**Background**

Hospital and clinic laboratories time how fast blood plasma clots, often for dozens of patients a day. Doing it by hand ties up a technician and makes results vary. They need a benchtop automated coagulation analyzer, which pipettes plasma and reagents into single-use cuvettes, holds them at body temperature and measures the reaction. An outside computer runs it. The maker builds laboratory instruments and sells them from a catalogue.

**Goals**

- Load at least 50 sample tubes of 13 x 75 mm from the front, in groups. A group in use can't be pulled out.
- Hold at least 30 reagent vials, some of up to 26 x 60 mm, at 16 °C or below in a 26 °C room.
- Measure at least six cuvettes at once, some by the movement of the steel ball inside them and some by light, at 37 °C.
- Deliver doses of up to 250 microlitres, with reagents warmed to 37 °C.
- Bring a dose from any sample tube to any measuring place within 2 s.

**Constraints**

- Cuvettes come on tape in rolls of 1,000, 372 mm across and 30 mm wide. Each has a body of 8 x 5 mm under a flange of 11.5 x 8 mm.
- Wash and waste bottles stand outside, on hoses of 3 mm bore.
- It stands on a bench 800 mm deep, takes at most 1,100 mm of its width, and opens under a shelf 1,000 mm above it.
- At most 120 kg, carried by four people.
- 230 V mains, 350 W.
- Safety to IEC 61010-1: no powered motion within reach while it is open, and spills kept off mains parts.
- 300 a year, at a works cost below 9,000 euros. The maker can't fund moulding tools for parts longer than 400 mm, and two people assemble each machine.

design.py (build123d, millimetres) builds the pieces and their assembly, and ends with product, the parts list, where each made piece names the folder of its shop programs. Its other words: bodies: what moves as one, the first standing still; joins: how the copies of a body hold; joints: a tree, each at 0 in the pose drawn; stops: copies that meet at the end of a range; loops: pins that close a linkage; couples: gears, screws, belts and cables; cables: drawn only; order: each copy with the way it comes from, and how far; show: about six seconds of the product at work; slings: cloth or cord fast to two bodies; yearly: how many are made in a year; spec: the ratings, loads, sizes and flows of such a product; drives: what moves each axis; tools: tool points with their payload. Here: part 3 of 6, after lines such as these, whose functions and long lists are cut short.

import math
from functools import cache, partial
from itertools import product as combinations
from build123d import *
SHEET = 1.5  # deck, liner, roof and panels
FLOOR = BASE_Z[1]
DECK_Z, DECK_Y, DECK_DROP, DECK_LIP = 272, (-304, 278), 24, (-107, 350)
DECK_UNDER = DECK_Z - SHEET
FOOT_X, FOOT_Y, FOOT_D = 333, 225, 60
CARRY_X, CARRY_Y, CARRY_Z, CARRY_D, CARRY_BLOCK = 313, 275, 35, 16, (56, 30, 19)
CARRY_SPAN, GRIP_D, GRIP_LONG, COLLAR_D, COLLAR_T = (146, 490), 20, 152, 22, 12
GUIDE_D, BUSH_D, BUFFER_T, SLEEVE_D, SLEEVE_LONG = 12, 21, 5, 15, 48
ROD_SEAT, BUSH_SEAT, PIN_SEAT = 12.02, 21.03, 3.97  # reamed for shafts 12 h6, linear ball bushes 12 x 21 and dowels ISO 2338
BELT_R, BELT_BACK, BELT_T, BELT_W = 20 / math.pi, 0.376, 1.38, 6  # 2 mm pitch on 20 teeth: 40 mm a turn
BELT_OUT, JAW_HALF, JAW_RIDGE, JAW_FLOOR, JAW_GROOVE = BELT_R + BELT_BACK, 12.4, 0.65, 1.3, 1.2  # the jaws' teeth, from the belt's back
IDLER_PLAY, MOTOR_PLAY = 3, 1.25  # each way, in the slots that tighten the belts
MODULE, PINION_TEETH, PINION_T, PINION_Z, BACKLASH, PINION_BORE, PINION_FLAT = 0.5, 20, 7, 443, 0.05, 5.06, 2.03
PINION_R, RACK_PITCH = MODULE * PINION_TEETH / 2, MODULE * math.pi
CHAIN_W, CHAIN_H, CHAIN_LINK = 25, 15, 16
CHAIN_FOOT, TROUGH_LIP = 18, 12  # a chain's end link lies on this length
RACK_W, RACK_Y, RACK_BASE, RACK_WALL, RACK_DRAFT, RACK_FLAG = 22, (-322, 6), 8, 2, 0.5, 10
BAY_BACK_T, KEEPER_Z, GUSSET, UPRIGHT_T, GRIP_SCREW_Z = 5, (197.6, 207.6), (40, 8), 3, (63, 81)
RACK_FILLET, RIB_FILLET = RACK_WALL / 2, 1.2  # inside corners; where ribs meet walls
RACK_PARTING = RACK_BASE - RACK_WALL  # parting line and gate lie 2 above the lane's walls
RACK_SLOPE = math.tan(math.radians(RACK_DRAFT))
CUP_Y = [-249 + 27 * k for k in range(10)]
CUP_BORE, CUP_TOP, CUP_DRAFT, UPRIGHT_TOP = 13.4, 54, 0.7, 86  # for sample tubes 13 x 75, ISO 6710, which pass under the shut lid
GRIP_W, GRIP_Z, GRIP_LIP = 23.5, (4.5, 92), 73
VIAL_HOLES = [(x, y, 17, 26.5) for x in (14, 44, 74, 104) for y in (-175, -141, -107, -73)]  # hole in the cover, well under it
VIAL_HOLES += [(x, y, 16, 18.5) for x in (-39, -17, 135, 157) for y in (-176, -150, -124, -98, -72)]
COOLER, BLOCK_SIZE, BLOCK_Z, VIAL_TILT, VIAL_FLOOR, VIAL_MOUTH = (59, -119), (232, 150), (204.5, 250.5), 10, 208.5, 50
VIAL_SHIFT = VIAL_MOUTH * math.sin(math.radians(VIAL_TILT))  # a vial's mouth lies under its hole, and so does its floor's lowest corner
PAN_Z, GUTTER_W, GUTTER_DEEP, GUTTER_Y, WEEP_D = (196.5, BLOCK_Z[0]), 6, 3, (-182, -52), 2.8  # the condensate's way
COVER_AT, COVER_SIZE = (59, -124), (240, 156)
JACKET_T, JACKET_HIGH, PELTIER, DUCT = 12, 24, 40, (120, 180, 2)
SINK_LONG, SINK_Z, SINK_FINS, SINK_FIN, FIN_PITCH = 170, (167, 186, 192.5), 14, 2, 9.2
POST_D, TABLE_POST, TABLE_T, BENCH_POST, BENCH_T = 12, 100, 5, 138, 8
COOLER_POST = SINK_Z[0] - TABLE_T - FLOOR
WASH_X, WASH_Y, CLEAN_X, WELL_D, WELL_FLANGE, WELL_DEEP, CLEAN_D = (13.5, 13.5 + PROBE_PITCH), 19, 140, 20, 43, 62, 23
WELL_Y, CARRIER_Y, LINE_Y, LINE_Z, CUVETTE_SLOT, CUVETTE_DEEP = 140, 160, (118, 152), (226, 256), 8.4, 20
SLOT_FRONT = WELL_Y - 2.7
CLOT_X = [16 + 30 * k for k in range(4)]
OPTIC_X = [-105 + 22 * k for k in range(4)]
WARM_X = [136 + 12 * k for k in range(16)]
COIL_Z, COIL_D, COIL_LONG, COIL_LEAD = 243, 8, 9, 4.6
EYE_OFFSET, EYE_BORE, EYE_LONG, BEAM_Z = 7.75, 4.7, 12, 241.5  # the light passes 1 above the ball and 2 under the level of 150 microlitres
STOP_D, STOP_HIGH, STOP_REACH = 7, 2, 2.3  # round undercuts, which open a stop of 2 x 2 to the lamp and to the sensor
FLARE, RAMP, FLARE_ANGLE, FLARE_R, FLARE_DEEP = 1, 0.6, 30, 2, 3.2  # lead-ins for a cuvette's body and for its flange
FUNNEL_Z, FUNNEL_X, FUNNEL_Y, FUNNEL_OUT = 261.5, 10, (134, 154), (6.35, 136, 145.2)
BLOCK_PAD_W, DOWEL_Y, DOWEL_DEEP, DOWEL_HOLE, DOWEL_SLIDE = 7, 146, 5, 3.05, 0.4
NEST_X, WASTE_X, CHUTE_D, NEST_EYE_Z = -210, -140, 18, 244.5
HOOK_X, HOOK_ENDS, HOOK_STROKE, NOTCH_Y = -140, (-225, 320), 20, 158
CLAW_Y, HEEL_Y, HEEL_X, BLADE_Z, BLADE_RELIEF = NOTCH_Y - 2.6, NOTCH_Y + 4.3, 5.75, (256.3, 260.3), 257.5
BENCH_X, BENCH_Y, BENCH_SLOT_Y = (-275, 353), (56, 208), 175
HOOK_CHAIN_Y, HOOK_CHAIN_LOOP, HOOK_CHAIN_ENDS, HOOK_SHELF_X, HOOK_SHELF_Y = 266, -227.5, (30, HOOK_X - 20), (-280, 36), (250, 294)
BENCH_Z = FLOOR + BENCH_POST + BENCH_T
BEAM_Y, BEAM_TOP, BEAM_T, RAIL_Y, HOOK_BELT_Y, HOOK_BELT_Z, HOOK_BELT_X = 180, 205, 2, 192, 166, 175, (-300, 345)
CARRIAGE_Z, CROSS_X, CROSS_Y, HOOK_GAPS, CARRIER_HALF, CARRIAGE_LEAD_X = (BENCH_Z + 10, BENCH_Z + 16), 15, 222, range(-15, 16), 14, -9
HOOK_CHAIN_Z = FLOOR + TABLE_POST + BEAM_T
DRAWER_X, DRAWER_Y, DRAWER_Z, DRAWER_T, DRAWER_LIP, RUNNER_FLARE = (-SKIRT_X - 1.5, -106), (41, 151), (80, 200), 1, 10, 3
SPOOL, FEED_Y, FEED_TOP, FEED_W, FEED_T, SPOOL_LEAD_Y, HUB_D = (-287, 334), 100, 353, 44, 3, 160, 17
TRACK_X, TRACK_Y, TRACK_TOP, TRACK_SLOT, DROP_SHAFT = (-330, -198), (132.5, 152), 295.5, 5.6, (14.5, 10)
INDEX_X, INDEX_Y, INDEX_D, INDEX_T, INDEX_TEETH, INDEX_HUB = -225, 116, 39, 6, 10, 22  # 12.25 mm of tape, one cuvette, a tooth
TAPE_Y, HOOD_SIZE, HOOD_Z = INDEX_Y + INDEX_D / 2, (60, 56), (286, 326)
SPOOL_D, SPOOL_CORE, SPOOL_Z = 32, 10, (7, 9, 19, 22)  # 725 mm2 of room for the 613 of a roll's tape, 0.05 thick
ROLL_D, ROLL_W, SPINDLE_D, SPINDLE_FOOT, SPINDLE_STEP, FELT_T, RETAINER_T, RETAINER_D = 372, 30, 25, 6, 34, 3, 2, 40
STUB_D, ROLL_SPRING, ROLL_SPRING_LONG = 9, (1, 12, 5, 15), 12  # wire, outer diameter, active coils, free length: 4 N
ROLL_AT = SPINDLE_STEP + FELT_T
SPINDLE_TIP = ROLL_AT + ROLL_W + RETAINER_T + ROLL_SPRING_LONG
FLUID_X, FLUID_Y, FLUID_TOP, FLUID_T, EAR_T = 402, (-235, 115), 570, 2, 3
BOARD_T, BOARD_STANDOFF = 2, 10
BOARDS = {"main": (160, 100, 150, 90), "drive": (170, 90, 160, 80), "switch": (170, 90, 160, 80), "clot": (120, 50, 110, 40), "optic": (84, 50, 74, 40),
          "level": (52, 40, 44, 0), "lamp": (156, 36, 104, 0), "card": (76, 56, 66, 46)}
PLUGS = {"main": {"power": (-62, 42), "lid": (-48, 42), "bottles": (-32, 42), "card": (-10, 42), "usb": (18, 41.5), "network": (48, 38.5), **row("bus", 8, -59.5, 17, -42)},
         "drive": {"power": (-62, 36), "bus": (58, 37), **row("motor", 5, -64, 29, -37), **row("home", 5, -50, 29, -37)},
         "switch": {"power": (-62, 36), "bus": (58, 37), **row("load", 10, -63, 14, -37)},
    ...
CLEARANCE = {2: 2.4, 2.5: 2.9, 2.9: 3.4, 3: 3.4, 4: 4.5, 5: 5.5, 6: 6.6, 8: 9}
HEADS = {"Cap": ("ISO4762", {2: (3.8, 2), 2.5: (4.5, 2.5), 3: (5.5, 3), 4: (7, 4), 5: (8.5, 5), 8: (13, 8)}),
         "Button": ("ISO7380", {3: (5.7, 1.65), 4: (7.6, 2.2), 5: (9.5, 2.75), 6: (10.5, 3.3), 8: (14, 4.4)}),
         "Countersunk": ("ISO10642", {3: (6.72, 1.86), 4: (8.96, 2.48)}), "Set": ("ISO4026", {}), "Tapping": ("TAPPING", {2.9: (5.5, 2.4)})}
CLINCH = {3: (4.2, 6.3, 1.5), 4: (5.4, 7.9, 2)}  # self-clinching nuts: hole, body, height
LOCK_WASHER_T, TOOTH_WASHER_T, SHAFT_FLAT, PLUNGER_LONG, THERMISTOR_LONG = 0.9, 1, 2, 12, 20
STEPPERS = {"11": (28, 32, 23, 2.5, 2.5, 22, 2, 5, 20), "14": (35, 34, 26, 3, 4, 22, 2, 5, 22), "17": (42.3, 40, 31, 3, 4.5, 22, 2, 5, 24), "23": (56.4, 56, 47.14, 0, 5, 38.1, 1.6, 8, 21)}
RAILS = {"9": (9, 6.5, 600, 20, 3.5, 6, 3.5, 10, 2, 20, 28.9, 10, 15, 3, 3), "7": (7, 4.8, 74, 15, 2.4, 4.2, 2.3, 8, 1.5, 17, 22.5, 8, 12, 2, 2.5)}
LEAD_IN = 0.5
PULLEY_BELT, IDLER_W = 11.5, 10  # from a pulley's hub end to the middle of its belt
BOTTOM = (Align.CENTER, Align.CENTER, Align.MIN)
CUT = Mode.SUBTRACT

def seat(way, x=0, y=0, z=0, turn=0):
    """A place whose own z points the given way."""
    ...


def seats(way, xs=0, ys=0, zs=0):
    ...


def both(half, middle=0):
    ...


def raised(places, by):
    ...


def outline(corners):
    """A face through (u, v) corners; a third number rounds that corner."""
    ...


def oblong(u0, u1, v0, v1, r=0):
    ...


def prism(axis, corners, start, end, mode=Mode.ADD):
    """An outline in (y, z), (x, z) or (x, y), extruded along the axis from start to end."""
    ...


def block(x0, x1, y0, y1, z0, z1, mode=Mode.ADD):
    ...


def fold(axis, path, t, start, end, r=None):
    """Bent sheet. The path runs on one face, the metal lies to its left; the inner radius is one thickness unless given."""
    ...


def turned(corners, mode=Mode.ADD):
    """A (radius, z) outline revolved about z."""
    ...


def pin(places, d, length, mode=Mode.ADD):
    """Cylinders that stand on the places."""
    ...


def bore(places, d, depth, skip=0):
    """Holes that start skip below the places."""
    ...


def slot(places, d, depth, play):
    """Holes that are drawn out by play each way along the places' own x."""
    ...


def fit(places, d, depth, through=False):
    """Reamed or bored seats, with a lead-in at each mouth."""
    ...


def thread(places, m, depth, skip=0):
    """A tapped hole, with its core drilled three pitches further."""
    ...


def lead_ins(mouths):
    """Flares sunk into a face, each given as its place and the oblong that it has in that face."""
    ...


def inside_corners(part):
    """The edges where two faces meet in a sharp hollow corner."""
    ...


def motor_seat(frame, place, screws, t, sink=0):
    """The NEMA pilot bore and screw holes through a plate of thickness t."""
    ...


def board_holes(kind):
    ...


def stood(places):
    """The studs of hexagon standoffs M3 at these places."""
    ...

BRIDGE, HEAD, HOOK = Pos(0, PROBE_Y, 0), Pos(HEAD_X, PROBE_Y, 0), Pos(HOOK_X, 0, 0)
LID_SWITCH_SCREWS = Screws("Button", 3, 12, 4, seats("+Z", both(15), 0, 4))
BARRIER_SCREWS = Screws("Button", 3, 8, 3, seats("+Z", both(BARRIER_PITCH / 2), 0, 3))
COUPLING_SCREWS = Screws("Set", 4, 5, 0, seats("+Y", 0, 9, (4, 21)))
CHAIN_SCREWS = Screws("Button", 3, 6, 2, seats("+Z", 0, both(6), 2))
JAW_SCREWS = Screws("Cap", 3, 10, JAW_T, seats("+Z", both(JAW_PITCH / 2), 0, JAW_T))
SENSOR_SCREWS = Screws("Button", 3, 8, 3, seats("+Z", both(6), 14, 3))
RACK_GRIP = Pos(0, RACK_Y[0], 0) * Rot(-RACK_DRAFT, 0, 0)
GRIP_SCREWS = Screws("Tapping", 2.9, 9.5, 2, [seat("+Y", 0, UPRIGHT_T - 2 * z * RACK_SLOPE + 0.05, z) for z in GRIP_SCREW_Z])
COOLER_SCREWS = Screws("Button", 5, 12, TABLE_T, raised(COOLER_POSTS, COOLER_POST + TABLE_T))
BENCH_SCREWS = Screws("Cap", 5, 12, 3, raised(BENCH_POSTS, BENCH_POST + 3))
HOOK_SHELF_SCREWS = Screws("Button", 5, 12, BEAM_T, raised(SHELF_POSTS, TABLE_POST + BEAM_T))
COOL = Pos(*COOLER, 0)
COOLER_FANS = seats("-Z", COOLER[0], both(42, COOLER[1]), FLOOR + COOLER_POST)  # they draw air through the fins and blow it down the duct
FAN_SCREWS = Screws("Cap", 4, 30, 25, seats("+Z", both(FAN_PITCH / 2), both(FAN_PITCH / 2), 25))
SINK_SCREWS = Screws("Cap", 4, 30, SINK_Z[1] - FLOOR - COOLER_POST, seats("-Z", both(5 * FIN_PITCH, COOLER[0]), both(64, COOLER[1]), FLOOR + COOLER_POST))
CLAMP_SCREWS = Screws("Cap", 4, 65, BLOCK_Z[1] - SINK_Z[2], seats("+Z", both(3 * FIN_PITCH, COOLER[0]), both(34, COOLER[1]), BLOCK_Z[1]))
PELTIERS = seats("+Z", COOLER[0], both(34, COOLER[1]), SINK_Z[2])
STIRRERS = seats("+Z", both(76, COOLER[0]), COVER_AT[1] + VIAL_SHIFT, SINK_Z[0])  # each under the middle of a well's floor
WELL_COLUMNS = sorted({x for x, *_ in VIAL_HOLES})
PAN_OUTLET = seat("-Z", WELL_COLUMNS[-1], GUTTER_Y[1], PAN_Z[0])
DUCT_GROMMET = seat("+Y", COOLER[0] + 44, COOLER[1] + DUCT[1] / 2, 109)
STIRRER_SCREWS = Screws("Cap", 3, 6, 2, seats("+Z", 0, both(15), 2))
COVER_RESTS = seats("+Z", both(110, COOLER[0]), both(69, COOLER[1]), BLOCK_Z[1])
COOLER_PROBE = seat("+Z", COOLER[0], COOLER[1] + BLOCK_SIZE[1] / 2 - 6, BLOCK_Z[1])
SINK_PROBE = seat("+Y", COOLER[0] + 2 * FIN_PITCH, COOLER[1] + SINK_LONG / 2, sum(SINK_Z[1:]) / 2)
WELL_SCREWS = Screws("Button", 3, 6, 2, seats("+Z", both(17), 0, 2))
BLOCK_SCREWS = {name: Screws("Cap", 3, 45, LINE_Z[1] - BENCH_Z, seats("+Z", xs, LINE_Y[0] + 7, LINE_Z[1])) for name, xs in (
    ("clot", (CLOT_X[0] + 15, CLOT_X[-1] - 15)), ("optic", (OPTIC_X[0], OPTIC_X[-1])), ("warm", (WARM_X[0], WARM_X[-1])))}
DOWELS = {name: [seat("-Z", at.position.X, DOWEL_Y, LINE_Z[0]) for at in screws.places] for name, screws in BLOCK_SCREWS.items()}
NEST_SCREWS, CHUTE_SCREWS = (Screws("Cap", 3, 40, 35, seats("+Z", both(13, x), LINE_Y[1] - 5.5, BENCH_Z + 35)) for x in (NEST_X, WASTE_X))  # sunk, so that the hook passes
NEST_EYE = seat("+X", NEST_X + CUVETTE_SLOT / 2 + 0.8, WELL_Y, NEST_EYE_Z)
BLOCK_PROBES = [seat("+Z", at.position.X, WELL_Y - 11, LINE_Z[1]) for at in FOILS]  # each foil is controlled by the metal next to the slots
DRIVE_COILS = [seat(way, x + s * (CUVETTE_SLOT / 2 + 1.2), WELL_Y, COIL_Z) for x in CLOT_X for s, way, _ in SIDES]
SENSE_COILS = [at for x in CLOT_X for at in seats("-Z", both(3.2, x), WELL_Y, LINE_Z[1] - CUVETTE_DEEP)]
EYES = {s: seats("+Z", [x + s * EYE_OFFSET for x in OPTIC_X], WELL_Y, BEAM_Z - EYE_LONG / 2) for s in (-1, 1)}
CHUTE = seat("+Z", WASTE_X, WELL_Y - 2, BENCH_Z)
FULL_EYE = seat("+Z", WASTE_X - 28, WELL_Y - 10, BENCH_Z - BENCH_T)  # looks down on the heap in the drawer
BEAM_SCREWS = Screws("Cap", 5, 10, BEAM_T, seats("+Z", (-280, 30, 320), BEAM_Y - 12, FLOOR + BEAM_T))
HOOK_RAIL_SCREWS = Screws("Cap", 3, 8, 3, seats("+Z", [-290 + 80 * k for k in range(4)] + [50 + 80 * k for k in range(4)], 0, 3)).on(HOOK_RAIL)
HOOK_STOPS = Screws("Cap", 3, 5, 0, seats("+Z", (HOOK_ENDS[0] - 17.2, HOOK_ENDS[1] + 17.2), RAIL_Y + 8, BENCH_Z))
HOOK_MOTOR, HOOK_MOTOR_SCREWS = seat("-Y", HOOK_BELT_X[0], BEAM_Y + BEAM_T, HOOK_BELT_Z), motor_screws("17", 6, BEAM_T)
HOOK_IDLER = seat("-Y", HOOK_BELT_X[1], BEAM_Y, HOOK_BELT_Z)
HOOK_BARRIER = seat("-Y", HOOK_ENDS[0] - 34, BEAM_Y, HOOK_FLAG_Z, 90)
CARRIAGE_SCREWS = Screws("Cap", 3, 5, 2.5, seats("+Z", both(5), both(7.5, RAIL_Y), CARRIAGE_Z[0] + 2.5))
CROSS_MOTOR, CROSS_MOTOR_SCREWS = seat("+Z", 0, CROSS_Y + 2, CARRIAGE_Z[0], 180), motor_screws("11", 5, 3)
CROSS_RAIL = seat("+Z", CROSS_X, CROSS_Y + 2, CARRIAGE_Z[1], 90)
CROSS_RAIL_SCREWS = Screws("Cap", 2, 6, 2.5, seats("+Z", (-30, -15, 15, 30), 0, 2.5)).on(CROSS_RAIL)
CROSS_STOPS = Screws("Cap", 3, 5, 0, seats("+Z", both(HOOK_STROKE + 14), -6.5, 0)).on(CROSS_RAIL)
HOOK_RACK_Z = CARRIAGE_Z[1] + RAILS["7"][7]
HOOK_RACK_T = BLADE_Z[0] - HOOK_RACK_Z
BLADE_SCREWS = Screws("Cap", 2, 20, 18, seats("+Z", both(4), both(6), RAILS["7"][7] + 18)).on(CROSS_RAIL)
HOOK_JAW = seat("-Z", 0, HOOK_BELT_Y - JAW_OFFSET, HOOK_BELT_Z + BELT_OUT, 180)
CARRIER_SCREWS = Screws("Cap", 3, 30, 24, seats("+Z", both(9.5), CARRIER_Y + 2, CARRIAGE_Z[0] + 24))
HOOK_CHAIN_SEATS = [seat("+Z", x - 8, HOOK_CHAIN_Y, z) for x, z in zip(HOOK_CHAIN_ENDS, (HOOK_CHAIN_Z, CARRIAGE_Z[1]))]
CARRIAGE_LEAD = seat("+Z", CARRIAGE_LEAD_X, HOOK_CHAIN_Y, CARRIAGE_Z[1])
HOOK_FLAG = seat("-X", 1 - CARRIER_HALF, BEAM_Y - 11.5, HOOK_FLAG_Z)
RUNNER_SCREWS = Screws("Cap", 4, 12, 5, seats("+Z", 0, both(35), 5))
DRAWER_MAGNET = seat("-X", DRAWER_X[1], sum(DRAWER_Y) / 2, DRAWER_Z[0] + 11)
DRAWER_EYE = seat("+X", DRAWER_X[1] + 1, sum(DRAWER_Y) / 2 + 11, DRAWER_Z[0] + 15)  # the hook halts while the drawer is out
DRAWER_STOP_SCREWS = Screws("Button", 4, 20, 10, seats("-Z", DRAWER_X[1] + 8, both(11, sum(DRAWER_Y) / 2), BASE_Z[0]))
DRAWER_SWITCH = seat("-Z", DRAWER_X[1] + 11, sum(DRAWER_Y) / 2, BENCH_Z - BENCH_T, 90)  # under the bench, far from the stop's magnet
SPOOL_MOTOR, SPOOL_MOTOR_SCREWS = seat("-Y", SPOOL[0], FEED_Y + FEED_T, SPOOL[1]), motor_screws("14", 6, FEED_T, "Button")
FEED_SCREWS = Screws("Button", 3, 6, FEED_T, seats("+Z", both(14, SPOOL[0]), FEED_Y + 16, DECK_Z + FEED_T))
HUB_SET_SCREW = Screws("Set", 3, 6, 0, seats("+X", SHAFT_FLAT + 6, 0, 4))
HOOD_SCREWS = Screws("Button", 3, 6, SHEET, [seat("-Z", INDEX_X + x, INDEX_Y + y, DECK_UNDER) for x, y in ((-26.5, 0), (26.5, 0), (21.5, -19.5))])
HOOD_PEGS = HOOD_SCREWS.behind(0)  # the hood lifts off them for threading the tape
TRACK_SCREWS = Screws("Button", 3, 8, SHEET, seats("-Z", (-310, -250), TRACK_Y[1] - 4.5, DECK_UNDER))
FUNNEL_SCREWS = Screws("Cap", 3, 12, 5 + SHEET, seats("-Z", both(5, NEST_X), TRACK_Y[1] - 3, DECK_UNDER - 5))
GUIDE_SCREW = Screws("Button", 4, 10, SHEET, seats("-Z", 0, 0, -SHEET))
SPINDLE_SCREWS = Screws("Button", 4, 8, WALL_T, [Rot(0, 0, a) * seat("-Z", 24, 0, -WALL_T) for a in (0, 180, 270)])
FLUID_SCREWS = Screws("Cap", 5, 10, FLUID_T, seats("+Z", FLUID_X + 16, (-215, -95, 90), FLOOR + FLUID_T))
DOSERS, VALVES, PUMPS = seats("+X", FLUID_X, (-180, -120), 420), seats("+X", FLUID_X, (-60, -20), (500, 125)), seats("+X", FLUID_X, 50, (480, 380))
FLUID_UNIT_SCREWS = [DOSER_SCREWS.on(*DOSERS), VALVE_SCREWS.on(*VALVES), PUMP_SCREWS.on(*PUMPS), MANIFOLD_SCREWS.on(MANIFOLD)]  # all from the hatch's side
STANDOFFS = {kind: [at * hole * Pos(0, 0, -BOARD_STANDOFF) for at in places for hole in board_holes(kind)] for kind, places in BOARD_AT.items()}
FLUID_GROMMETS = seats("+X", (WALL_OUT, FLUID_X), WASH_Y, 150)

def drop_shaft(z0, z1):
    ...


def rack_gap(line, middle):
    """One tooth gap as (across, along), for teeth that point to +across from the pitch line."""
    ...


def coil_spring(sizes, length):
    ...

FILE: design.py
@cache
def rack_moulding():
    (y0, y1), w, slope, taper = RACK_Y, RACK_WALL, RACK_SLOPE, math.tan(math.radians(CUP_DRAFT))
    parting, front = Plane.XY.offset(RACK_PARTING), y0 + RACK_PARTING * slope
    with BuildPart() as upright:  # a channel, which takes the pull on the grip
        extrude(parting * outline(oblong(*both(RACK_W / 2 - 3), front, y0 + GUSSET[0])), amount=UPRIGHT_TOP - RACK_PARTING, taper=RACK_DRAFT)
        extrude(seat("-Z", 0, y0 + UPRIGHT_T - UPRIGHT_TOP * slope, UPRIGHT_TOP) * outline(oblong(*both(RACK_W / 2 - 5), -GUSSET[0], 0)), amount=UPRIGHT_TOP, taper=RACK_DRAFT, mode=CUT)
        prism("X", [(y0 + GUSSET[0], RACK_PARTING), (y0 + GUSSET[0], UPRIGHT_TOP), (y0 + GUSSET[1], UPRIGHT_TOP)], *both(RACK_W), CUT)
    with BuildPart() as rack:
        widest = parting * outline([(-RACK_W / 2, front), (RACK_W / 2, front), (RACK_W / 2, y1, 5), (-RACK_W / 2, y1, 5)])
        extrude(widest, amount=w, taper=RACK_DRAFT)
        extrude(-widest, amount=RACK_PARTING, taper=RACK_DRAFT)
        add(upright.part)
        extrude(parting * outline(oblong(-1.15, 1.15, y0 + 1, CUP_Y[-1])), amount=CUP_TOP - 6 - RACK_PARTING, taper=RACK_DRAFT)
        extrude(parting * outline(oblong(-1.1, 1.1, CUP_Y[-1], y1 + RACK_FLAG)), amount=10, taper=RACK_DRAFT)  # flag for the lane's light barrier
        with Locations(*[(0, y, RACK_BASE - 1) for y in CUP_Y]):
            Cone(CUP_BORE / 2 + 2.5, CUP_BORE / 2 + 2.5 - (CUP_TOP - RACK_BASE + 1) * taper, CUP_TOP - RACK_BASE + 1, align=BOTTOM)
        with Locations(*[(0, y, RACK_BASE) for y in CUP_Y]):
            Cone(CUP_BORE / 2, CUP_BORE / 2 + CUP_TOP * taper, CUP_TOP, align=BOTTOM, mode=CUT)
        extrude(outline(oblong(*both(RACK_W / 2 - w), y0 + UPRIGHT_T, y1 - w, 3)), amount=RACK_PARTING, taper=1, mode=CUT)
        fillet(inside_corners(rack.part).filter_by(lambda edge: edge.bounding_box().size.Z > 2 * w), RIB_FILLET)
        fillet(inside_corners(rack.part).filter_by(lambda edge: edge.center().Y < y1 - 0.5 and edge.center().Z < RACK_BASE + 0.5), RACK_FILLET)
    return rack.part


@cache
def make_rack():
    with BuildPart() as rack:
        add(rack_moulding())
        bore(raised(GRIP_SCREWS.on(RACK_GRIP).places, 1), CLEARANCE[2.9], 4)
    return rack.part


def grip_body(inset, past=0):
    """The rack's grip as a full body; it grows from y = 0 toward the front."""
    (z0, z1), e = GRIP_Z, inset
    with BuildPart() as body:
        extrude(Plane.XZ.offset(-past) * outline(oblong(*both(GRIP_W / 2 - e), z0 + e, z1 - e)), amount=40, taper=1)
        with BuildSketch(Plane.YZ):
            with BuildLine():
                ThreePointArc((-14 + 1.2 * e, z0), (-27 + e, 42), (-21 + 1.1 * e, GRIP_LIP + e))
                Line((-21 + 1.1 * e, GRIP_LIP + e), (-29 + e, GRIP_LIP + 0.3 + e))
                ThreePointArc((-29 + e, GRIP_LIP + 0.3 + e), (-29 + e, 84), (-24 + 1.2 * e, z1))
                Polyline((-24 + 1.2 * e, z1), (5, z1), (5, z0), (-14 + 1.2 * e, z0))
            make_face()
        extrude(amount=GRIP_W, both=True, mode=Mode.INTERSECT)
    return body.part


@cache
def make_rack_grip():
    with BuildPart() as grip:
        add(grip_body(0))
        add(grip_body(RACK_WALL, 1), mode=CUT)
        bosses = seats("+Y", 0, 0, GRIP_SCREW_Z)
        with Locations(*[at * Rot(180, 0, 0) for at in bosses]):
            Cone(2.9, 3.2, 32, align=BOTTOM)
        add(grip_body(0), mode=Mode.INTERSECT)
        fillet(inside_corners(grip.part), RACK_FILLET)
        with Locations(*raised(bosses, -9)):
            Cone(1.15, 1.225, 9, align=BOTTOM, mode=CUT)
    return grip.part


# ================================================================ reagent cooler and washing
@cache
def make_cooler_plate():
    z0, z1 = FLOOR + COOLER_POST, SINK_Z[0]
    with BuildPart() as plate:
        prism("Z", oblong(*both(120, COOLER[0]), *both(102, COOLER[1]), 6), z0, z1)
        bore(COOLER_FANS, 76, TABLE_T)
        pin([PAN_OUTLET], 11, PAN_Z[0] - z0, CUT)
        COOLER_SCREWS.clear()
        SINK_SCREWS.clear()
        FAN_SCREWS.on(*COOLER_FANS).tap(through=TABLE_T)
        STIRRER_SCREWS.on(*STIRRERS).tap(through=TABLE_T)
    return plate.part


def sink_corners():
    half, (z0, z1, z2) = ((SINK_FINS - 1) * FIN_PITCH + SINK_FIN) / 2, SINK_Z
    lefts = [k * FIN_PITCH - half for k in range(SINK_FINS)]
    comb = [corner for x in lefts for corner in ((x, z1), (x, z0), (x + SINK_FIN, z0), (x + SINK_FIN, z1))]
    return comb[1:-1] + [(half, z2), (-half, z2)]


@cache
def make_heat_sink():
    with BuildPart() as sink:
        prism("Y", sink_corners(), *both(SINK_LONG / 2))
        SINK_SCREWS.on(COOL.inverse()).tap(through=SINK_Z[2] - SINK_Z[1])
        CLAMP_SCREWS.on(COOL.inverse()).tap(through=SINK_Z[2] - SINK_Z[1])
        bore([COOL.inverse() * SINK_PROBE], 4.1, THERMISTOR_LONG / 2)
    return sink.part


@cache
def make_cooler_duct():
    width, length, wall = DUCT
    with BuildPart() as duct:
        prism("Z", oblong(*both(width / 2, COOLER[0]), *both(length / 2, COOLER[1]), 2 * wall), FLOOR, FLOOR + COOLER_POST - 0.5)
        prism("Z", oblong(*both(width / 2 - wall, COOLER[0]), *both(length / 2 - wall, COOLER[1]), wall), FLOOR, FLOOR + COOLER_POST, CUT)
        bore([DUCT_GROMMET], 25, wall)
    return duct.part


VIALS = [(Pos(x, y + VIAL_SHIFT, VIAL_FLOOR) * Rot(VIAL_TILT, 0, 0), d) for x, y, _, d in VIAL_HOLES]


def cold_outline(grow=0):
    return oblong(*both(BLOCK_SIZE[0] / 2 + grow, COOLER[0]), *both(BLOCK_SIZE[1] / 2 + grow, COOLER[1]), 4 + grow)


@cache
def make_reagent_block():
    with BuildPart() as cold:
        prism("Z", cold_outline(), *BLOCK_Z)
        for size in {d for _, d in VIALS}:
            pin([at for at, d in VIALS if d == size], size, VIAL_MOUTH, CUT)
        pin([Pos(at.position.X, at.position.Y - d / 2 + WEEP_D, BLOCK_Z[0]) for at, d in VIALS], WEEP_D, VIAL_FLOOR - BLOCK_Z[0], CUT)  # from each well's lowest corner
        CLAMP_SCREWS.clear()
        stood(COVER_RESTS).tap()
        bore([COOLER_PROBE], 4.1, THERMISTOR_LONG)
    return cold.part


@cache
def make_drain_pan():
    """It carries the cold to the block, and its gutters lead the wells' condensate to one outlet."""
    half, floor = GUTTER_W / 2, PAN_Z[1] - GUTTER_DEEP
    with BuildPart() as pan:
        prism("Z", cold_outline(), *PAN_Z)
        for x in WELL_COLUMNS:
            prism("Z", oblong(*both(half, x), GUTTER_Y[0], GUTTER_Y[1] + half, half), floor, PAN_Z[1], CUT)
        block(WELL_COLUMNS[0], WELL_COLUMNS[-1], *both(half, GUTTER_Y[1]), floor, PAN_Z[1], CUT)
        bore([PAN_OUTLET], 5, floor - PAN_Z[0])  # M5
        CLAMP_SCREWS.clear()
    return pan.part


@cache
def make_cooler_mat():
    """Closed-cell foam under the pan; it seals the Peltier modules' edges."""
    span, rear, x, y = (SINK_Z[2], PAN_Z[0]), COOLER[1] + BLOCK_SIZE[1], PELTIERS[0].position.X, PELTIERS[0].position.Y + 12
    with BuildPart() as mat:
        prism("Z", cold_outline(JACKET_T), *span)
        for at in PELTIERS:
            block(*both(PELTIER / 2 + 0.2, x), *both(PELTIER / 2 + 0.2, at.position.Y), *span, CUT)
        block(*both(2, x - 10), PELTIERS[1].position.Y, rear, *span, CUT)  # the modules' leads
        prism("Z", [(x, y - 2), (x + PELTIER + 2, y - 2, 11.6), (x + PELTIER + 2, rear), (x + PELTIER - 2, rear), (x + PELTIER - 2, y + 2, 7.6), (x, y + 2)], *span, CUT)
        pin([PAN_OUTLET], 11, span[1] - span[0], CUT)
        CLAMP_SCREWS.clear()
    return mat.part


@cache
def make_cooler_jacket():
    x, y = BLOCK_SIZE[0] / 2, BLOCK_SIZE[1] / 2
    with BuildPart() as jacket:
        prism("Z", oblong(*both(x + JACKET_T), *both(y + JACKET_T), 4 + JACKET_T), 0, JACKET_HIGH)
        prism("Z", oblong(*both(x + 0.1), *both(y + 0.1), 4), 0, JACKET_HIGH, CUT)
    return jacket.part


@cache
def make_reagent_cover():
    with BuildPart() as cover:
        prism("Z", oblong(*both(COVER_SIZE[0] / 2, COVER_AT[0]), *both(COVER_SIZE[1] / 2, COVER_AT[1]), 5), DECK_UNDER, DECK_Z)
        for size in {d for _, _, d, _ in VIAL_HOLES}:
            bore([Pos(x, y, DECK_Z) for x, y, d, _ in VIAL_HOLES if d == size], size, SHEET)
    return cover.part


@cache
def make_wash_well():
    r = WELL_D / 2
    with BuildPart() as well:
        turned([(7, 7), (11.5, 7), (12, 6.5), (12, 2), (WELL_FLANGE / 2, 2), (WELL_FLANGE / 2, 0), (r, 0), (r, -WELL_DEEP), (2.5, -WELL_DEEP), (2.5, -56.7), (5, -55.2), (5, -18), (7, -16.8)])  # M5 for the drain's barb
        WELL_SCREWS.clear()
        bore([seat("+X", r, 0, -25)], 5, r)  # M5 for the jet, which goes in with sealant
    return well.part


@cache
def make_cleaning_cup():
    r = WELL_D / 2
    with BuildPart() as cup:
        turned([(8, 14), (CLEAN_D / 2 - 0.5, 14), (CLEAN_D / 2, 13.5), (CLEAN_D / 2, 0), (r, 0), (r, -39), (r - 1, -40), (0, -40), (0, -34), (8, -34)])  # lifts out for filling
    return cup.part

# ================================================================ cuvette line
@cache
def make_line_bench():
    """One tooling plate carries the blocks and the hook's rail, so that slots and carrier share their datum."""
    span = (BENCH_Z - BENCH_T, BENCH_Z)
    with BuildPart() as bench:
        prism("Z", oblong(*BENCH_X, *BENCH_Y, 4), *span)
        prism("Z", oblong(HOOK_ENDS[0] - 18, HOOK_ENDS[1] + 18, LINE_Y[1], BENCH_SLOT_Y, 4), *span, CUT)  # the belt's anvil runs here
        bore([CHUTE], CHUTE_D, BENCH_T)
        pin([FULL_EYE], 4.1, BENCH_T, CUT)
        pin(raised(sum(DOWELS.values(), []), LINE_Z[0] - BENCH_Z), 2.97, BENCH_T, CUT)
        BENCH_SCREWS.clear(sink=5)
        LID_SWITCH_SCREWS.on(DRAWER_SWITCH).tap(through=BENCH_T)
        for screws in (*BLOCK_SCREWS.values(), NEST_SCREWS, CHUTE_SCREWS, HOOK_RAIL_SCREWS, HOOK_STOPS, stood(STANDOFFS["clot"] + STANDOFFS["optic"])):
            screws.tap(through=BENCH_T)
    return bench.part


@cache
def make_block_pad():
    """It keeps a warm block's heat from the bench, and bears it from front to rear."""
    with BuildPart() as pad:
        block(*both(BLOCK_PAD_W / 2), *LINE_Y, BENCH_Z, LINE_Z[0])
        bore(seats("+Z", 0, (BLOCK_SCREWS["clot"].places[0].position.Y, DOWEL_Y), LINE_Z[0]), CLEARANCE[3], LINE_Z[0] - BENCH_Z)
    return pad.part


def slot_mouths(xs, way="+Y", y=LINE_Y[1]):
    """The flare of each slot, and the ramp along the top edge."""
    half = CUVETTE_SLOT / 2 + FLARE
    return ([(seat(way, x, y, LINE_Z[1]), (-half, half, -CUVETTE_DEEP - FLARE, 10, 4 + FLARE)) for x in xs]
            + [(seat(way, sum(xs) / len(xs), y, LINE_Z[1]), (*both((xs[-1] - xs[0]) / 2 + 26), -RAMP, 6, FLARE_R))])


CARRIER_MOUTHS = slot_mouths([0], "-Y", CARRIER_Y - 7)
NEST_MOUTH = [(seat("+Z", NEST_X, WELL_Y, LINE_Z[1]), (*both(CUVETTE_SLOT / 2 + RAMP), -5.2, 20, FLARE_R))]
FUNNEL_MOUTH = [(seat("+Z", NEST_X, WELL_Y, DECK_UNDER), (*both(DROP_SHAFT[0] / 2 + 0.15), -5.1, 5.5, FLARE_R))]


def cuvette_slots(xs, front=SLOT_FRONT):
    """Slots, open to the rear, in which the cuvettes hang by their flanges."""
    for x in xs:
        prism("Y", oblong(*both(CUVETTE_SLOT / 2, x), LINE_Z[1] - CUVETTE_DEEP, LINE_Z[1] + 10, 4), front, LINE_Y[1], CUT)
    lead_ins(slot_mouths(xs))


def block_holes(name):
    """A warm block's screws, dowels and thermistors. The left dowel places it; the right one stands in a slot, along which the block grows."""
    (fixed, sliding), deep = DOWELS[name], DOWEL_DEEP + 1
    BLOCK_SCREWS[name].clear()
    bore([fixed], DOWEL_HOLE, deep)
    slot([sliding], DOWEL_HOLE, deep, DOWEL_SLIDE)
    bore(BLOCK_PROBES, 4.1, THERMISTOR_LONG)


@cache
def make_incubator():
    with BuildPart() as warm:
        block(WARM_X[0] - 8, WARM_X[-1] + 10, *LINE_Y, *LINE_Z)
        cuvette_slots(WARM_X)
        block_holes("warm")
    return warm.part


@cache
def make_clot_block():
    half = CUVETTE_SLOT / 2 + 1
    with BuildPart() as clot:
        block(CLOT_X[0] - 21, CLOT_X[-1] + 21, *LINE_Y, *LINE_Z)
        cuvette_slots(CLOT_X)
        for x in (CLOT_X[0] - 30, *CLOT_X):  # pockets for the potted drive coils
            prism("Z", oblong(max(x + half, CLOT_X[0] - 19), min(x + 30 - half, CLOT_X[-1] + 19), *both(7, WELL_Y), 2.6), COIL_Z - COIL_D / 2, LINE_Z[1], CUT)
        pin([Pos(at.position.X, WELL_Y, LINE_Z[0]) for at in SENSE_COILS], 5.1, 12, CUT)  # open to the slot, so that no metal screens the ball
        pin([Pos(at.position.X, WELL_Y - COIL_LEAD, LINE_Z[0]) for at in raised(DRIVE_COILS, COIL_LONG / 2)], 2.2, COIL_Z - LINE_Z[0], CUT)  # their leads
        block_holes("clot")
    return clot.part


@cache
def make_optic_block():
    """Lamp and sensor stand in blind bores, and see each other only through the liquid above the ball."""
    with BuildPart() as optic:
        block(OPTIC_X[0] - 13, OPTIC_X[-1] + 13, *LINE_Y, *LINE_Z)
        cuvette_slots(OPTIC_X)
        pin([Pos(at.position.X, WELL_Y, LINE_Z[0]) for at in EYES[-1] + EYES[1]], EYE_BORE, BEAM_Z + EYE_LONG / 2 - LINE_Z[0], CUT)
        for x in OPTIC_X:
            prism("Z", oblong(*both(STOP_REACH + STOP_D / 2, x), *both(STOP_D / 2, WELL_Y), STOP_D / 2), *both(STOP_HIGH / 2, BEAM_Z), CUT)
        block_holes("optic")
    return optic.part


@cache
def make_feed_nest():
    with BuildPart() as nest:
        block(*both(19, NEST_X), WELL_Y - 6, LINE_Y[1], BENCH_Z, LINE_Z[1])
        cuvette_slots([NEST_X], WELL_Y - 3.7)
        lead_ins(NEST_MOUTH)
        pin(raised([NEST_EYE], -2), 4.1, 20, CUT)
        NEST_SCREWS.clear(sink=5)
    return nest.part


@cache
def make_drop_funnel():
    """Under the deck, it rights a falling cuvette until its body is in the nest."""
    half, y0, y1 = FUNNEL_OUT
    with BuildPart() as funnel:
        block(*both(FUNNEL_X, NEST_X), *FUNNEL_Y, FUNNEL_Z, DECK_UNDER)
        prism("Z", oblong(*both(half, NEST_X), y0, y1, 1.3), FUNNEL_Z, DECK_UNDER, CUT)
        lead_ins(FUNNEL_MOUTH)
        FUNNEL_SCREWS.clear(sink=DECK_UNDER - FUNNEL_Z)
    return funnel.part


@cache
def make_waste_chute():
    """The hook pushes a used cuvette along the slot until its flanges leave the rails."""
    with BuildPart() as chute:
        block(*both(19, WASTE_X), WELL_Y - 14, LINE_Y[1], BENCH_Z, LINE_Z[1])
        cuvette_slots([WASTE_X], WELL_Y)
        pin([CHUTE], CHUTE_D, LINE_Z[1] - BENCH_Z, CUT)
        CHUTE_SCREWS.clear(sink=5)
    return chute.part


@cache
def make_hook_beam():
    """It bears the pull of the hook's belt, and doesn't touch the bench."""
    with BuildPart() as beam:
        fold("X", [(BEAM_Y - 21, FLOOR), (BEAM_Y + BEAM_T, FLOOR), (BEAM_Y + BEAM_T, BEAM_TOP - BEAM_T), (RAIL_Y + 1.5, BEAM_TOP - BEAM_T)], BEAM_T, -330, 356)
        motor_seat("17", HOOK_MOTOR, HOOK_MOTOR_SCREWS, BEAM_T)
        slot([HOOK_IDLER], CLEARANCE[5], BEAM_T, IDLER_PLAY)
        for x in (-180, -40, 80, 250):  # cables, tubes and air pass here
            prism("Y", oblong(*both(40, x), 95, 150, 10), BEAM_Y, BEAM_Y + BEAM_T, CUT)
        BARRIER_SCREWS.on(HOOK_BARRIER).through(BEAM_T)
        BEAM_SCREWS.clear()
    return beam.part


@cache
def make_hook_shelf():
    y0, y1 = HOOK_SHELF_Y
    with BuildPart() as shelf:
        fold("X", [(y1, HOOK_CHAIN_Z), (y0, HOOK_CHAIN_Z), (y0, HOOK_CHAIN_Z - 17)], BEAM_T, *HOOK_SHELF_X)
        HOOK_SHELF_SCREWS.clear()
        CHAIN_SCREWS.on(HOOK_CHAIN_SEATS[0]).clinch(BEAM_T)
    return shelf.part


@cache
def make_hook_carriage():
    t = CARRIAGE_Z[1] - CARRIAGE_Z[0]
    with BuildPart() as carriage:
        half, tab, (y0, y1) = CARRIER_HALF, HOOK_CHAIN_ENDS[1] - HOOK_X - CHAIN_FOOT, both(CHAIN_W / 2 + 1.5, HOOK_CHAIN_Y)
        prism("Z", [(-half, LINE_Y[1] + 1, 2), (half, LINE_Y[1] + 1, 2), (half, 176, 5), (26, 184, 3), (26, y1, 3), (tab, y1, 3), (tab, y0, 3), (-17, y0, 5), (-17, 206, 3), (-half, 200, 5)], *CARRIAGE_Z)
        bore([CARRIAGE_LEAD], 5, t)  # takes the bush round the stroke motor's lead
        CHAIN_SCREWS.on(HOOK.inverse() * HOOK_CHAIN_SEATS[1]).tap(through=t)
        motor_seat("11", CROSS_MOTOR, CROSS_MOTOR_SCREWS, t, sink=t)
        CARRIAGE_SCREWS.clear(sink=t)
        CARRIER_SCREWS.clear()
        bore(CROSS_RAIL_SCREWS.places, 2, t, CROSS_RAIL_SCREWS.grip)  # M2
        CROSS_STOPS.tap(through=t)
    return carriage.part


@cache
def make_belt_anvil():
    with BuildPart() as anvil:
        block(*both(CARRIER_HALF - 1), LINE_Y[1] + 1, HOOK_BELT_Y + 7, HOOK_BELT_Z + BELT_OUT, CARRIAGE_Z[0])
        CARRIER_SCREWS.tap()
        JAW_SCREWS.on(HOOK_JAW).tap()
        fit([HOOK_FLAG], PIN_SEAT, 2 * CARRIER_HALF - 2)
    return anvil.part


@cache
def make_cuvette_carrier():
    with BuildPart() as carrier:
        block(*both(CARRIER_HALF), *both(7, CARRIER_Y), CARRIAGE_Z[1], LINE_Z[1])
        prism("Y", oblong(*both(CUVETTE_SLOT / 2), LINE_Z[1] - CUVETTE_DEEP, LINE_Z[1] + 10, 4), *both(7, CARRIER_Y), CUT)
        lead_ins(CARRIER_MOUTHS)
        CARRIER_SCREWS.clear(sink=10)
    return carrier.part


@cache
def make_hook_rack():
    y = CROSS_RAIL.position.Y
    with BuildPart() as rack:
        block(PINION_R - MODULE, PINION_R - MODULE + 20, *both(25, y), HOOK_RACK_Z, HOOK_RACK_Z + HOOK_RACK_T)
        gaps = [[(-u, v) for u, v in rack_gap(-PINION_R, y + k * RACK_PITCH)][::-1] for k in HOOK_GAPS]
        extrude([Plane.XY.offset(HOOK_RACK_Z) * outline(gap) for gap in gaps], amount=HOOK_RACK_T, dir=(0, 0, 1), mode=CUT)
        BLADE_SCREWS.clear()
    return rack.part


@cache
def make_cuvette_hook():
    """Its heel pushes a cuvette by the whole rear edge of the flange; its claw takes the ear from the side, and pulls."""
    nose, rear = NOTCH_Y - 6, CROSS_RAIL.position.Y + 9
    with BuildPart() as hook:
        prism("Z", [(3.5, nose, 1), (12, nose, 1), (12, 182, 5), (24.5, 198, 5), (24.5, rear, 2), (3.5, rear, 2), (3.5, HEEL_Y + 12, 5), (-HEEL_X, HEEL_Y + 5, 2), (-HEEL_X, HEEL_Y),
                    (7.5, HEEL_Y, 1.6), (7.5, CLAW_Y, 1.6), (3.5, CLAW_Y, 0.8)], *BLADE_Z)
        block(0, 13, nose, HEEL_Y, BLADE_Z[0], BLADE_RELIEF, CUT)  # the claw passes over the flanges
        BLADE_SCREWS.clear(sink=3)
    return hook.part


@cache
def make_waste_drawer():
    (x0, x1), (y0, y1), (z0, z1), bend = DRAWER_X, DRAWER_Y, DRAWER_Z, 2 * DRAWER_T
    with BuildPart() as drawer:
        fold("X", [(y0, z1), (y0, z0), (y1, z0), (y1, z1)], DRAWER_T, x0 + bend, x1 - bend)
        fold("Y", [(x0, z1 + DRAWER_LIP), (x0, z0), (x1, z0), (x1, z1)], DRAWER_T, y0 + bend + 0.5, y1 - bend - 0.5)  # the taller end can't enter the skirt
        prism("X", oblong(*both(30, (y0 + y1) / 2), z1 - 28, z1 - 10, 9), x0, x0 + DRAWER_T, CUT)  # finger slot
    return drawer.part


@cache
def make_drawer_runner():
    half = (DRAWER_Y[1] - DRAWER_Y[0]) / 2 + 0.4
    with BuildPart() as runner:
        block(-10, 10, *both(half + 5), 0, 15)
        side = [(-10, half + RUNNER_FLARE), (0, half), (10, half)]
        prism("Z", [(x, -y) for x, y in side] + side[::-1], DRAWER_Z[0] - FLOOR, 15, CUT)
        RUNNER_SCREWS.clear(sink=5)
    return runner.part


@cache
def make_drawer_stop():
    with BuildPart() as stop:
        block(DRAWER_X[1], DRAWER_X[1] + 16, *both(17, sum(DRAWER_Y) / 2), FLOOR, DRAWER_Z[0] + 20)
        bore([DRAWER_MAGNET], 10.1, 5)
        pin(raised([DRAWER_EYE], -1), 4.1, 16, CUT)
        DRAWER_STOP_SCREWS.tap()
    return stop.part


# ================================================================ cuvette feed
@cache
def make_feed_bracket():
    with BuildPart() as bracket:
        fold("X", [(FEED_Y, FEED_TOP), (FEED_Y, DECK_Z), (FEED_Y + 24, DECK_Z)], FEED_T, *both(FEED_W / 2, SPOOL[0]))
        fillet(bracket.edges().filter_by(Axis.Y).group_by(Axis.Z)[-1], 4)
        motor_seat("14", SPOOL_MOTOR, SPOOL_MOTOR_SCREWS, FEED_T)
        FEED_SCREWS.clear()
    return bracket.part


@cache
def make_tape_spool():
    hub, flange, _, end = SPOOL_Z
    with BuildPart() as spool:
        turned([(2.5, 0), (HUB_D / 2, 0), (HUB_D / 2, hub), (SPOOL_D / 2, hub), (SPOOL_D / 2, flange), (SPOOL_CORE / 2, flange), (SPOOL_CORE / 2, end - LEAD_IN), (SPOOL_CORE / 2 - LEAD_IN, end), (2.5, end)])
        bore([Pos(0, 11.5, flange)], 4.5, flange - hub)  # the tape's end is tucked through it
        bore(raised(HUB_SET_SCREW.places, 0.5), 3, HUB_D / 2)  # M3
    return spool.part


@cache
def make_spool_flange():
    """It pulls off by hand, and the wound tape after it."""
    with BuildPart() as flange:
        Cylinder(SPOOL_D / 2, SPOOL_Z[3] - SPOOL_Z[2], align=BOTTOM)
        Hole((SPOOL_CORE - 0.03) / 2)
    return flange.part


@cache
def make_index_wheel():
    with BuildPart() as wheel:
        Cylinder(HUB_D / 2, INDEX_HUB, align=BOTTOM)
        with BuildSketch(Plane.XY.offset(INDEX_HUB)) as sprocket:
            Circle(INDEX_D / 2)
            with PolarLocations(INDEX_D / 2, INDEX_TEETH):
                Circle(1.5)
            fillet([corner for corner in sprocket.vertices() if math.hypot(corner.X, corner.Y) < INDEX_D / 2 + 0.1], 1.6)
        extrude(amount=INDEX_T)
        Hole(2.5)
        bore(raised(HUB_SET_SCREW.places, 0.5), 3, HUB_D / 2)  # M3
    return wheel.part


@cache
def make_index_hood():
    (z0, z1), (w, d) = HOOD_Z, HOOD_SIZE
    with BuildPart() as hood:
        prism("Z", oblong(*both(w / 2, INDEX_X), *both(d / 2, INDEX_Y), 12), z0, z1)
        pin([Pos(INDEX_X, INDEX_Y, z0)], INDEX_D + 7, 34, CUT)
        block(*both(w, INDEX_X), TRACK_Y[0] - 1, INDEX_Y + d, z0, z0 + 22, CUT)  # over the track
        block(INDEX_X - w, INDEX_X, INDEX_Y - INDEX_D / 2 - 3, INDEX_Y - INDEX_D / 2 + 5, z0, z0 + 22, CUT)  # the empty tape leaves here
        pin(raised(HOOD_PEGS, z0 - DECK_Z), 3.2, 8, CUT)
    return hood.part


@cache
def make_hood_peg():
    rest = HOOD_Z[0] - DECK_Z
    with BuildPart() as peg:
        turned([(0, 0), (3, 0), (3, rest), (1.5, rest), (1.5, rest + 5.5), (1, rest + 6), (0, rest + 6)])
        thread([seat("-Z")], HOOD_SCREWS.m, 6)
    return peg.part


@cache
def make_feed_track():
    (x0, x1), half = TRACK_X, TRACK_SLOT / 2
    side = [(x0, half + 2.5), (x0 + 10, half), (NEST_X, half)]
    with BuildPart() as track:
        block(x0, x1, *TRACK_Y, DECK_Z, TRACK_TOP)
        prism("Z", [(x, WELL_Y - y) for x, y in side] + [(x, WELL_Y + y) for x, y in side[::-1]], TRACK_TOP - CUVETTE_DEEP, TRACK_TOP, CUT)
        drop_shaft(DECK_Z, TRACK_TOP)
        TRACK_SCREWS.tap()
        FUNNEL_SCREWS.tap()
    return track.part


@cache
def make_tape_guide():
    with BuildPart() as guide:
        turned([(0, 0), (11, 0), (11, 3), (6.5, 3), (6.5, 32), (9, 32), (9, 35), (0, 35)])
        GUIDE_SCREW.tap()
    return guide.part


@cache
def make_roll_spindle():
    """Its seat is shorter than the roll, so that only the spring presses the roll on the felt."""
    r, end = SPINDLE_D / 2, ROLL_AT + ROLL_W - 1.5
    with BuildPart() as spindle:
        turned([(0, 0), (30, 0), (30, SPINDLE_FOOT), (19, SPINDLE_FOOT), (19, SPINDLE_STEP), (r, SPINDLE_STEP), (r, end - 1), (r - 1, end), (STUB_D / 2, end), (STUB_D / 2, SPINDLE_TIP), (0, SPINDLE_TIP)])
        thread([Pos(0, 0, SPINDLE_TIP)], 6, 14)
        SPINDLE_SCREWS.tap(through=SPINDLE_FOOT)
    return spindle.part


@cache
def make_roll_spring():
    return coil_spring(ROLL_SPRING, ROLL_SPRING_LONG)


@cache
def make_drag_washer():
    with BuildPart() as felt:
        Cylinder(19, FELT_T, align=BOTTOM)
        Hole(SPINDLE_D / 2 + 0.25)
    return felt.part


@cache
def make_roll_retainer():
    with BuildPart() as disc:
        Cylinder(RETAINER_D / 2, RETAINER_T, align=BOTTOM)
        Hole(STUB_D / 2 + 0.25)
    return disc.part


@cache
def make_fluid_panel():
    x, (y0, y1), bend = FLUID_X - FLUID_T, FLUID_Y, 2 * FLUID_T
    with BuildPart() as panel:
        fold("Y", [(x, FLUID_TOP), (x, FLOOR), (FLUID_X + 26, FLOOR)], FLUID_T, y0 + bend, y1 - bend)
        fold("Z", [(x - 25, y0), (FLUID_X, y0), (FLUID_X, y1), (x - 25, y1)], FLUID_T, FLOOR + 20, FLUID_TOP)
        bore(PUMPS, 29, FLUID_T)
        bore(FLUID_GROMMETS[1:], 25, FLUID_T)
        FLUID_SCREWS.clear()
        for screws in FLUID_UNIT_SCREWS:
            screws.clinch(FLUID_T)
    return panel.part


# ================================================================ circuit boards, bare
def board(kind):
    length, width = BOARDS[kind][:2]
    with BuildPart() as bare:
        block(*both(length / 2), *both(width / 2), 0, BOARD_T)
        pin(board_holes(kind), 3.2, BOARD_T, CUT)
    return bare.part


@cache
def make_main_board():
    with BuildPart() as bare:
        add(board("main"))
        pin(seats("+Z", both(5.72, PLUGS["main"]["network"][0]), PLUGS["main"]["network"][1] - 0.25), 3.25, BOARD_T, CUT)  # pegs of the RJ45 jack
    return bare.part


@cache
def make_drive_board():
    return board("drive")


@cache
def make_switch_board():
    return board("switch")


@cache
def make_clot_board():
    return board("clot")


@cache
def make_optic_board():
    return board("optic")


@cache
def make_level_board():
    return board("level")


@cache
def make_lamp_board():
    return board("lamp")


@cache
def make_card_board():
    return board("card")


# ================================================================ bought parts
@cache
def make_screw(head, m, length):
    d, height = HEADS[head][1].get(m, (m, 0))
    r, tip = m / 2, min(0.12 * m, 0.6)
    crown = {"Cap": [(r, 0), (d / 2, 0), (d / 2, 0.9 * height), (0.45 * d, height)], "Countersunk": [(r, -height), (d / 2, 0)], "Set": [(r, 0)]}.get(
        head, [(r, 0), (d / 2, 0), (d / 2, 0.15 * height), (0.45 * d, 0.45 * height), (0.33 * d, 0.82 * height), (0.24 * d, height)])
    top = crown[-1][1]
    with BuildPart() as screw:
        turned([(0, -length), (r - tip, -length), (r, tip - length), *crown, (0, top)])
        with BuildSketch(Plane.XY.offset(top)) as socket:
            RegularPolygon({"Cap": 0.39, "Set": 0.25}.get(head, 0.31) * m, 6, major_radius=False)
        extrude(socket.sketch, amount=-0.45 * m, mode=CUT)
    return screw.part


@cache
def make_ring(d, hole, length):
    """Spacers, washers, buffers, plain rods and pins."""
    with BuildPart() as ring:
        Cylinder(d / 2, length, align=BOTTOM)
        if hole:
            Hole(hole / 2)
    return ring.part


def hexagon(flats, z0, z1):
    with BuildSketch(Plane.XY.offset(z0)) as section:
        RegularPolygon(flats / 2, 6, major_radius=False)
    extrude(section.sketch, amount=z1 - z0)


@cache
def make_nut(m, flats, height):
    with BuildPart() as nut:
        hexagon(flats, 0, height)
        Hole(m / 2)
    return nut.part


@cache
def make_clinch_nut(m):
    """Its body stands on z = 0 and its shank points down into the sheet."""
    shank, body, height = CLINCH[m]
    with BuildPart() as nut:
        turned([(m / 2, -0.9), (shank / 2, -0.9), (shank / 2, 0), (body / 2, 0), (body / 2, height), (m / 2, height)])
    return nut.part


@cache
def make_plunger():
    """Its tip lies on z = 0."""
    with BuildPart() as plunger:
        turned([(0, 0), (0.75, 0, 0.6), (0.75, 0.7), (2, 0.7), (2, PLUNGER_LONG + 0.7), (0, PLUNGER_LONG + 0.7)])
        block(-2, 2, -0.3, 0.3, PLUNGER_LONG, PLUNGER_LONG + 1, CUT)
    return plunger.part


@cache
def make_standoff(length):
    with BuildPart() as standoff:
        hexagon(5, 0, length)
        pin([seat("-Z")], 3, 6)
        bore([Pos(0, 0, length)], 3, 6.5)
    return standoff.part


@cache
def make_slot_nut():
    """Its top bears under the lips of a slot 8; the slot runs along x."""
    with BuildPart() as nut:
        prism("X", [(-7.6, 0), (-7.6, -2.3), (-4.4, -5.5), (4.4, -5.5), (7.6, -2.3), (7.6, 0), (3.8, 0), (3.8, 1.5), (-3.8, 1.5), (-3.8, 0)], -7, 7)
        Hole(2.5)
    return nut.part


@cache
def make_levelling_foot():
    with BuildPart() as foot:
        turned([(0, 0), (FOOT_D / 2, 0), (FOOT_D / 2, 3), (FOOT_D / 2 - 5, 12, 14), (10, 20), (5, 20), (5, FLOOR - 0.5), (0, FLOOR - 0.5)])
    return foot.part


@cache
def make_lid_pad():
    with BuildPart() as pad:
        turned([(0, -3), (6, -3, 1.5), (6, 0), (0, 0)])
    return pad.part


@cache
def make_bar_grip():
    with BuildPart() as grip:
        turned([(CARRY_D / 2, 0), (GRIP_D / 2, 0), (GRIP_D / 2, GRIP_LONG, 2), (0, GRIP_LONG), (0, GRIP_LONG - 3), (CARRY_D / 2, GRIP_LONG - 3)])
    return grip.part


@cache
def make_stepper(frame):
    side, length, pitch, m, deep, pilot, boss, shaft, _ = STEPPERS[frame]
    corners = seats("+Z", both(pitch / 2), both(pitch / 2), 0)
    with BuildPart() as case:
        block(*both(side / 2), *both(side / 2), -length, 0)
        chamfer(case.edges().filter_by(Axis.Z), 4 if side > 30 else 2.5)
        with BuildSketch(Plane.XY.offset(-8)) as waist:  # the laminations between the end caps
            Rectangle(side, side)
            Circle(0.585 * side, mode=CUT)
        extrude(waist.sketch, amount=16 - length, mode=CUT)
        Cylinder(pilot / 2, boss, align=BOTTOM)
        bore([Pos(0, 0, boss)], shaft + 0.1, boss + 12)
        bore(corners, m or 5.1, deep)
        if not m:
            bore(corners, 9.6, length, deep)
        block(-5, 5, -side / 2 - 2.5, -side / 2, 2 - length, 7 - length)  # keyed socket for the leads
    return case.part


@cache
def make_stepper_shaft(frame):
    d, length = STEPPERS[frame][7:]
    with BuildPart() as shaft:
        turned([(0, -11.9), (d / 2, -11.9), (d / 2, length - 0.3), (d / 2 - 0.3, length), (0, length)])
        if d == 5:
            block(SHAFT_FLAT, d, -d, d, 4, length, CUT)
    return shaft.part


def pulley_teeth(z0, z1):
    """Twenty grooves of 2 mm pitch, between z0 and z1."""
    r = BELT_R - 0.254
    with BuildSketch(Plane.XY.offset(z0)) as wheel:
        Circle(r)
        with PolarLocations(r, 20):
            Polygon((0.3, 0.65), (-0.75, 0.45), (-0.75, -0.45), (0.3, -0.65), align=None, mode=CUT)
    extrude(wheel.sketch, amount=z1 - z0)


@cache
def make_pulley(hole):
    with BuildPart() as pulley:
        Cylinder(8, 8, align=BOTTOM)
        pulley_teeth(8, 15)
        pin([Pos(0, 0, 15)], 16, 1)
        Hole(hole / 2)
        bore([seat("+X", 8, 0, 3.5)], 3, 8)
    return pulley.part


@cache
def make_idler_wheel():
    with BuildPart() as wheel:
        pin([Pos(0, 0, 0.7), Pos(0, 0, 8.5)], 17, 0.8)
        pulley_teeth(1.5, 8.5)
        Hole(3.55)
        pin([Pos(0, 0, 4)], 8.1, 2, CUT)
    return wheel.part


@cache
def make_idler_race():
    with BuildPart() as race:
        Cylinder(3.5, IDLER_W, align=BOTTOM)
        pin([Pos(0, 0, 4.05)], 8, 1.9)
        Hole(2.525)
    return race.part


@cache
def make_belt(span):
    """Round two pulleys at x = 0 and x = span."""
    land, tip = BELT_R - 0.254, BELT_OUT - BELT_T + 0.02
    run = [(x + dx, r) for x in range(7, span - 6, 2) for dx, r in ((-0.65, land), (0, tip), (0.65, land))]
    with BuildPart() as belt:
        prism("Z", oblong(-BELT_OUT, span + BELT_OUT, *both(BELT_OUT), BELT_OUT), *both(BELT_W / 2))
        prism("Z", [(-land, -land, land), *[(x, -r) for x, r in run], (span + land, -land, land), (span + land, land, land), *run[::-1], (-land, land, land)], *both(BELT_W / 2), CUT)
    return belt.part


@cache
def make_ball_bush(length):
    with BuildPart() as bush:
        Cylinder(BUSH_D / 2, length, align=BOTTOM)
        chamfer(bush.edges().filter_by(GeomType.CIRCLE), 0.4)
        Hole(GUIDE_D / 2 + 0.02)
    return bush.part


@cache
def make_flanged_bush(hole, d, length, flange, t):
    """The flange stands on z = 0 and the sleeve points down."""
    with BuildPart() as bush:
        turned([(hole / 2 + 0.03, t - length), (d / 2, t - length), (d / 2, 0), (flange / 2, 0), (flange / 2, t), (hole / 2 + 0.03, t)])
    return bush.part


@cache
def make_coupling():
    with BuildPart() as coupling:
        Cylinder(9.5, 25, align=BOTTOM)
        for z in (9, 11, 13, 15):  # the flexing beams
            turned(oblong(7, 10, z, z + 0.6), CUT)
        Hole(4)
        bore(raised(COUPLING_SCREWS.places, 0.5), 4, 9.5)
    return coupling.part


def rail_section(size, play, length, mode=Mode.ADD):
    w, h = RAILS[size][0] / 2 + play, RAILS[size][1]
    side = [(w, -play), (w, 0.45 * h), (0.82 * w, 0.58 * h), (0.82 * w, 0.68 * h), (w, 0.8 * h), (w, h + play)]
    prism("X", side + [(-u, v) for u, v in side[::-1]], *both(length / 2), mode)


@cache
def make_rail(size):
    _, height, length, pitch, hole, head, sink = RAILS[size][:7]
    with BuildPart() as rail:
        rail_section(size, 0, length)
        with Locations((0, 0, height)):
            with GridLocations(pitch, 1, (length - 10) // pitch + 1, 1):
                CounterBoreHole(hole / 2, head / 2, sink)
    return rail.part


@cache
def make_rail_carriage(size):
    height, gap, width, length, along, across, m, deep = RAILS[size][7:]
    with BuildPart() as carriage:
        block(*both(length / 2), *both(width / 2), gap, height)
        rail_section(size, 0.08, length, CUT)
        bore(seats("+Z", both(along / 2), both(across / 2), height), m, deep)
    return carriage.part


@cache
def make_chain(radius, lower, upper):
    """A cable chain whose loop turns about y at x = 0, toward -x; its runs reach x = lower and x = upper."""
    out, top = radius + CHAIN_H / 2, 2 * radius + CHAIN_H
    band = lambda e, past: [(lower + past, e), (lower + past, CHAIN_H - e), (CHAIN_H - e - out, CHAIN_H - e, out - CHAIN_H + e), (CHAIN_H - e - out, top - CHAIN_H + e, out - CHAIN_H + e),
                            (upper + past, top - CHAIN_H + e), (upper + past, top - e), (e - out, top - e, out - e), (e - out, e, out - e)]
    links = [Pos(x, 0, z) for end, z in ((lower, CHAIN_H / 2), (upper, top - CHAIN_H / 2)) for x in range(0, round(end) - CHAIN_LINK, CHAIN_LINK)]
    steps = round(math.pi * radius / CHAIN_LINK)
    links += [Pos(0, 0, out) * Rot(0, 180 * k / steps, 0) * Pos(0, 0, -radius) for k in range(1, steps)]
    with BuildPart() as chain:
        prism("Y", band(0, 0), *both(CHAIN_W / 2))
        prism("Y", band(2, 1), *both(CHAIN_W / 2 - 2), CUT)
        with Locations(*links):
            Box(5, CHAIN_W - 4, CHAIN_H + 2, mode=CUT)  # between the cross bars
            with Locations((0, CHAIN_W / 2, 0), (0, -CHAIN_W / 2, 0)):
                Box(1, 1.2, CHAIN_H + 2, mode=CUT)  # between the side plates
        for end, z in ((lower, 0), (upper, top - CHAIN_H)):
            screws = CHAIN_SCREWS.on(seat("+Z", end - 8, 0, z, 0))
            screws.clear()
            pin(screws.places, 6, CHAIN_H, CUT)
    return chain.part


@cache
def make_barrier():
    with BuildPart() as barrier:
        prism("Z", oblong(-12.5, 12.5, -3.2, 3.2, 3), 0, 3)
        block(-6.2, 6.2, -3.2, 3.2, 0, 14)
        block(-2.6, 2.6, -4, 4, 4, 14, CUT)
        BARRIER_SCREWS.clear()
    return barrier.part


@cache
def make_pressure_sensor():
    with BuildPart() as sensor:
        prism("Z", oblong(-10, 10, -7, 18, 2), 0, 3)
        prism("Y", oblong(-10, 10, 0, 16, 3), -7, 9)
        pin([seat("+X", -22, 0, 8.5)], 6, 44)  # two fittings 1/4-28
        bore([seat("+X", 22, 0, 8.5)], 1.7, 44)
        SENSOR_SCREWS.clear()
    return sensor.part
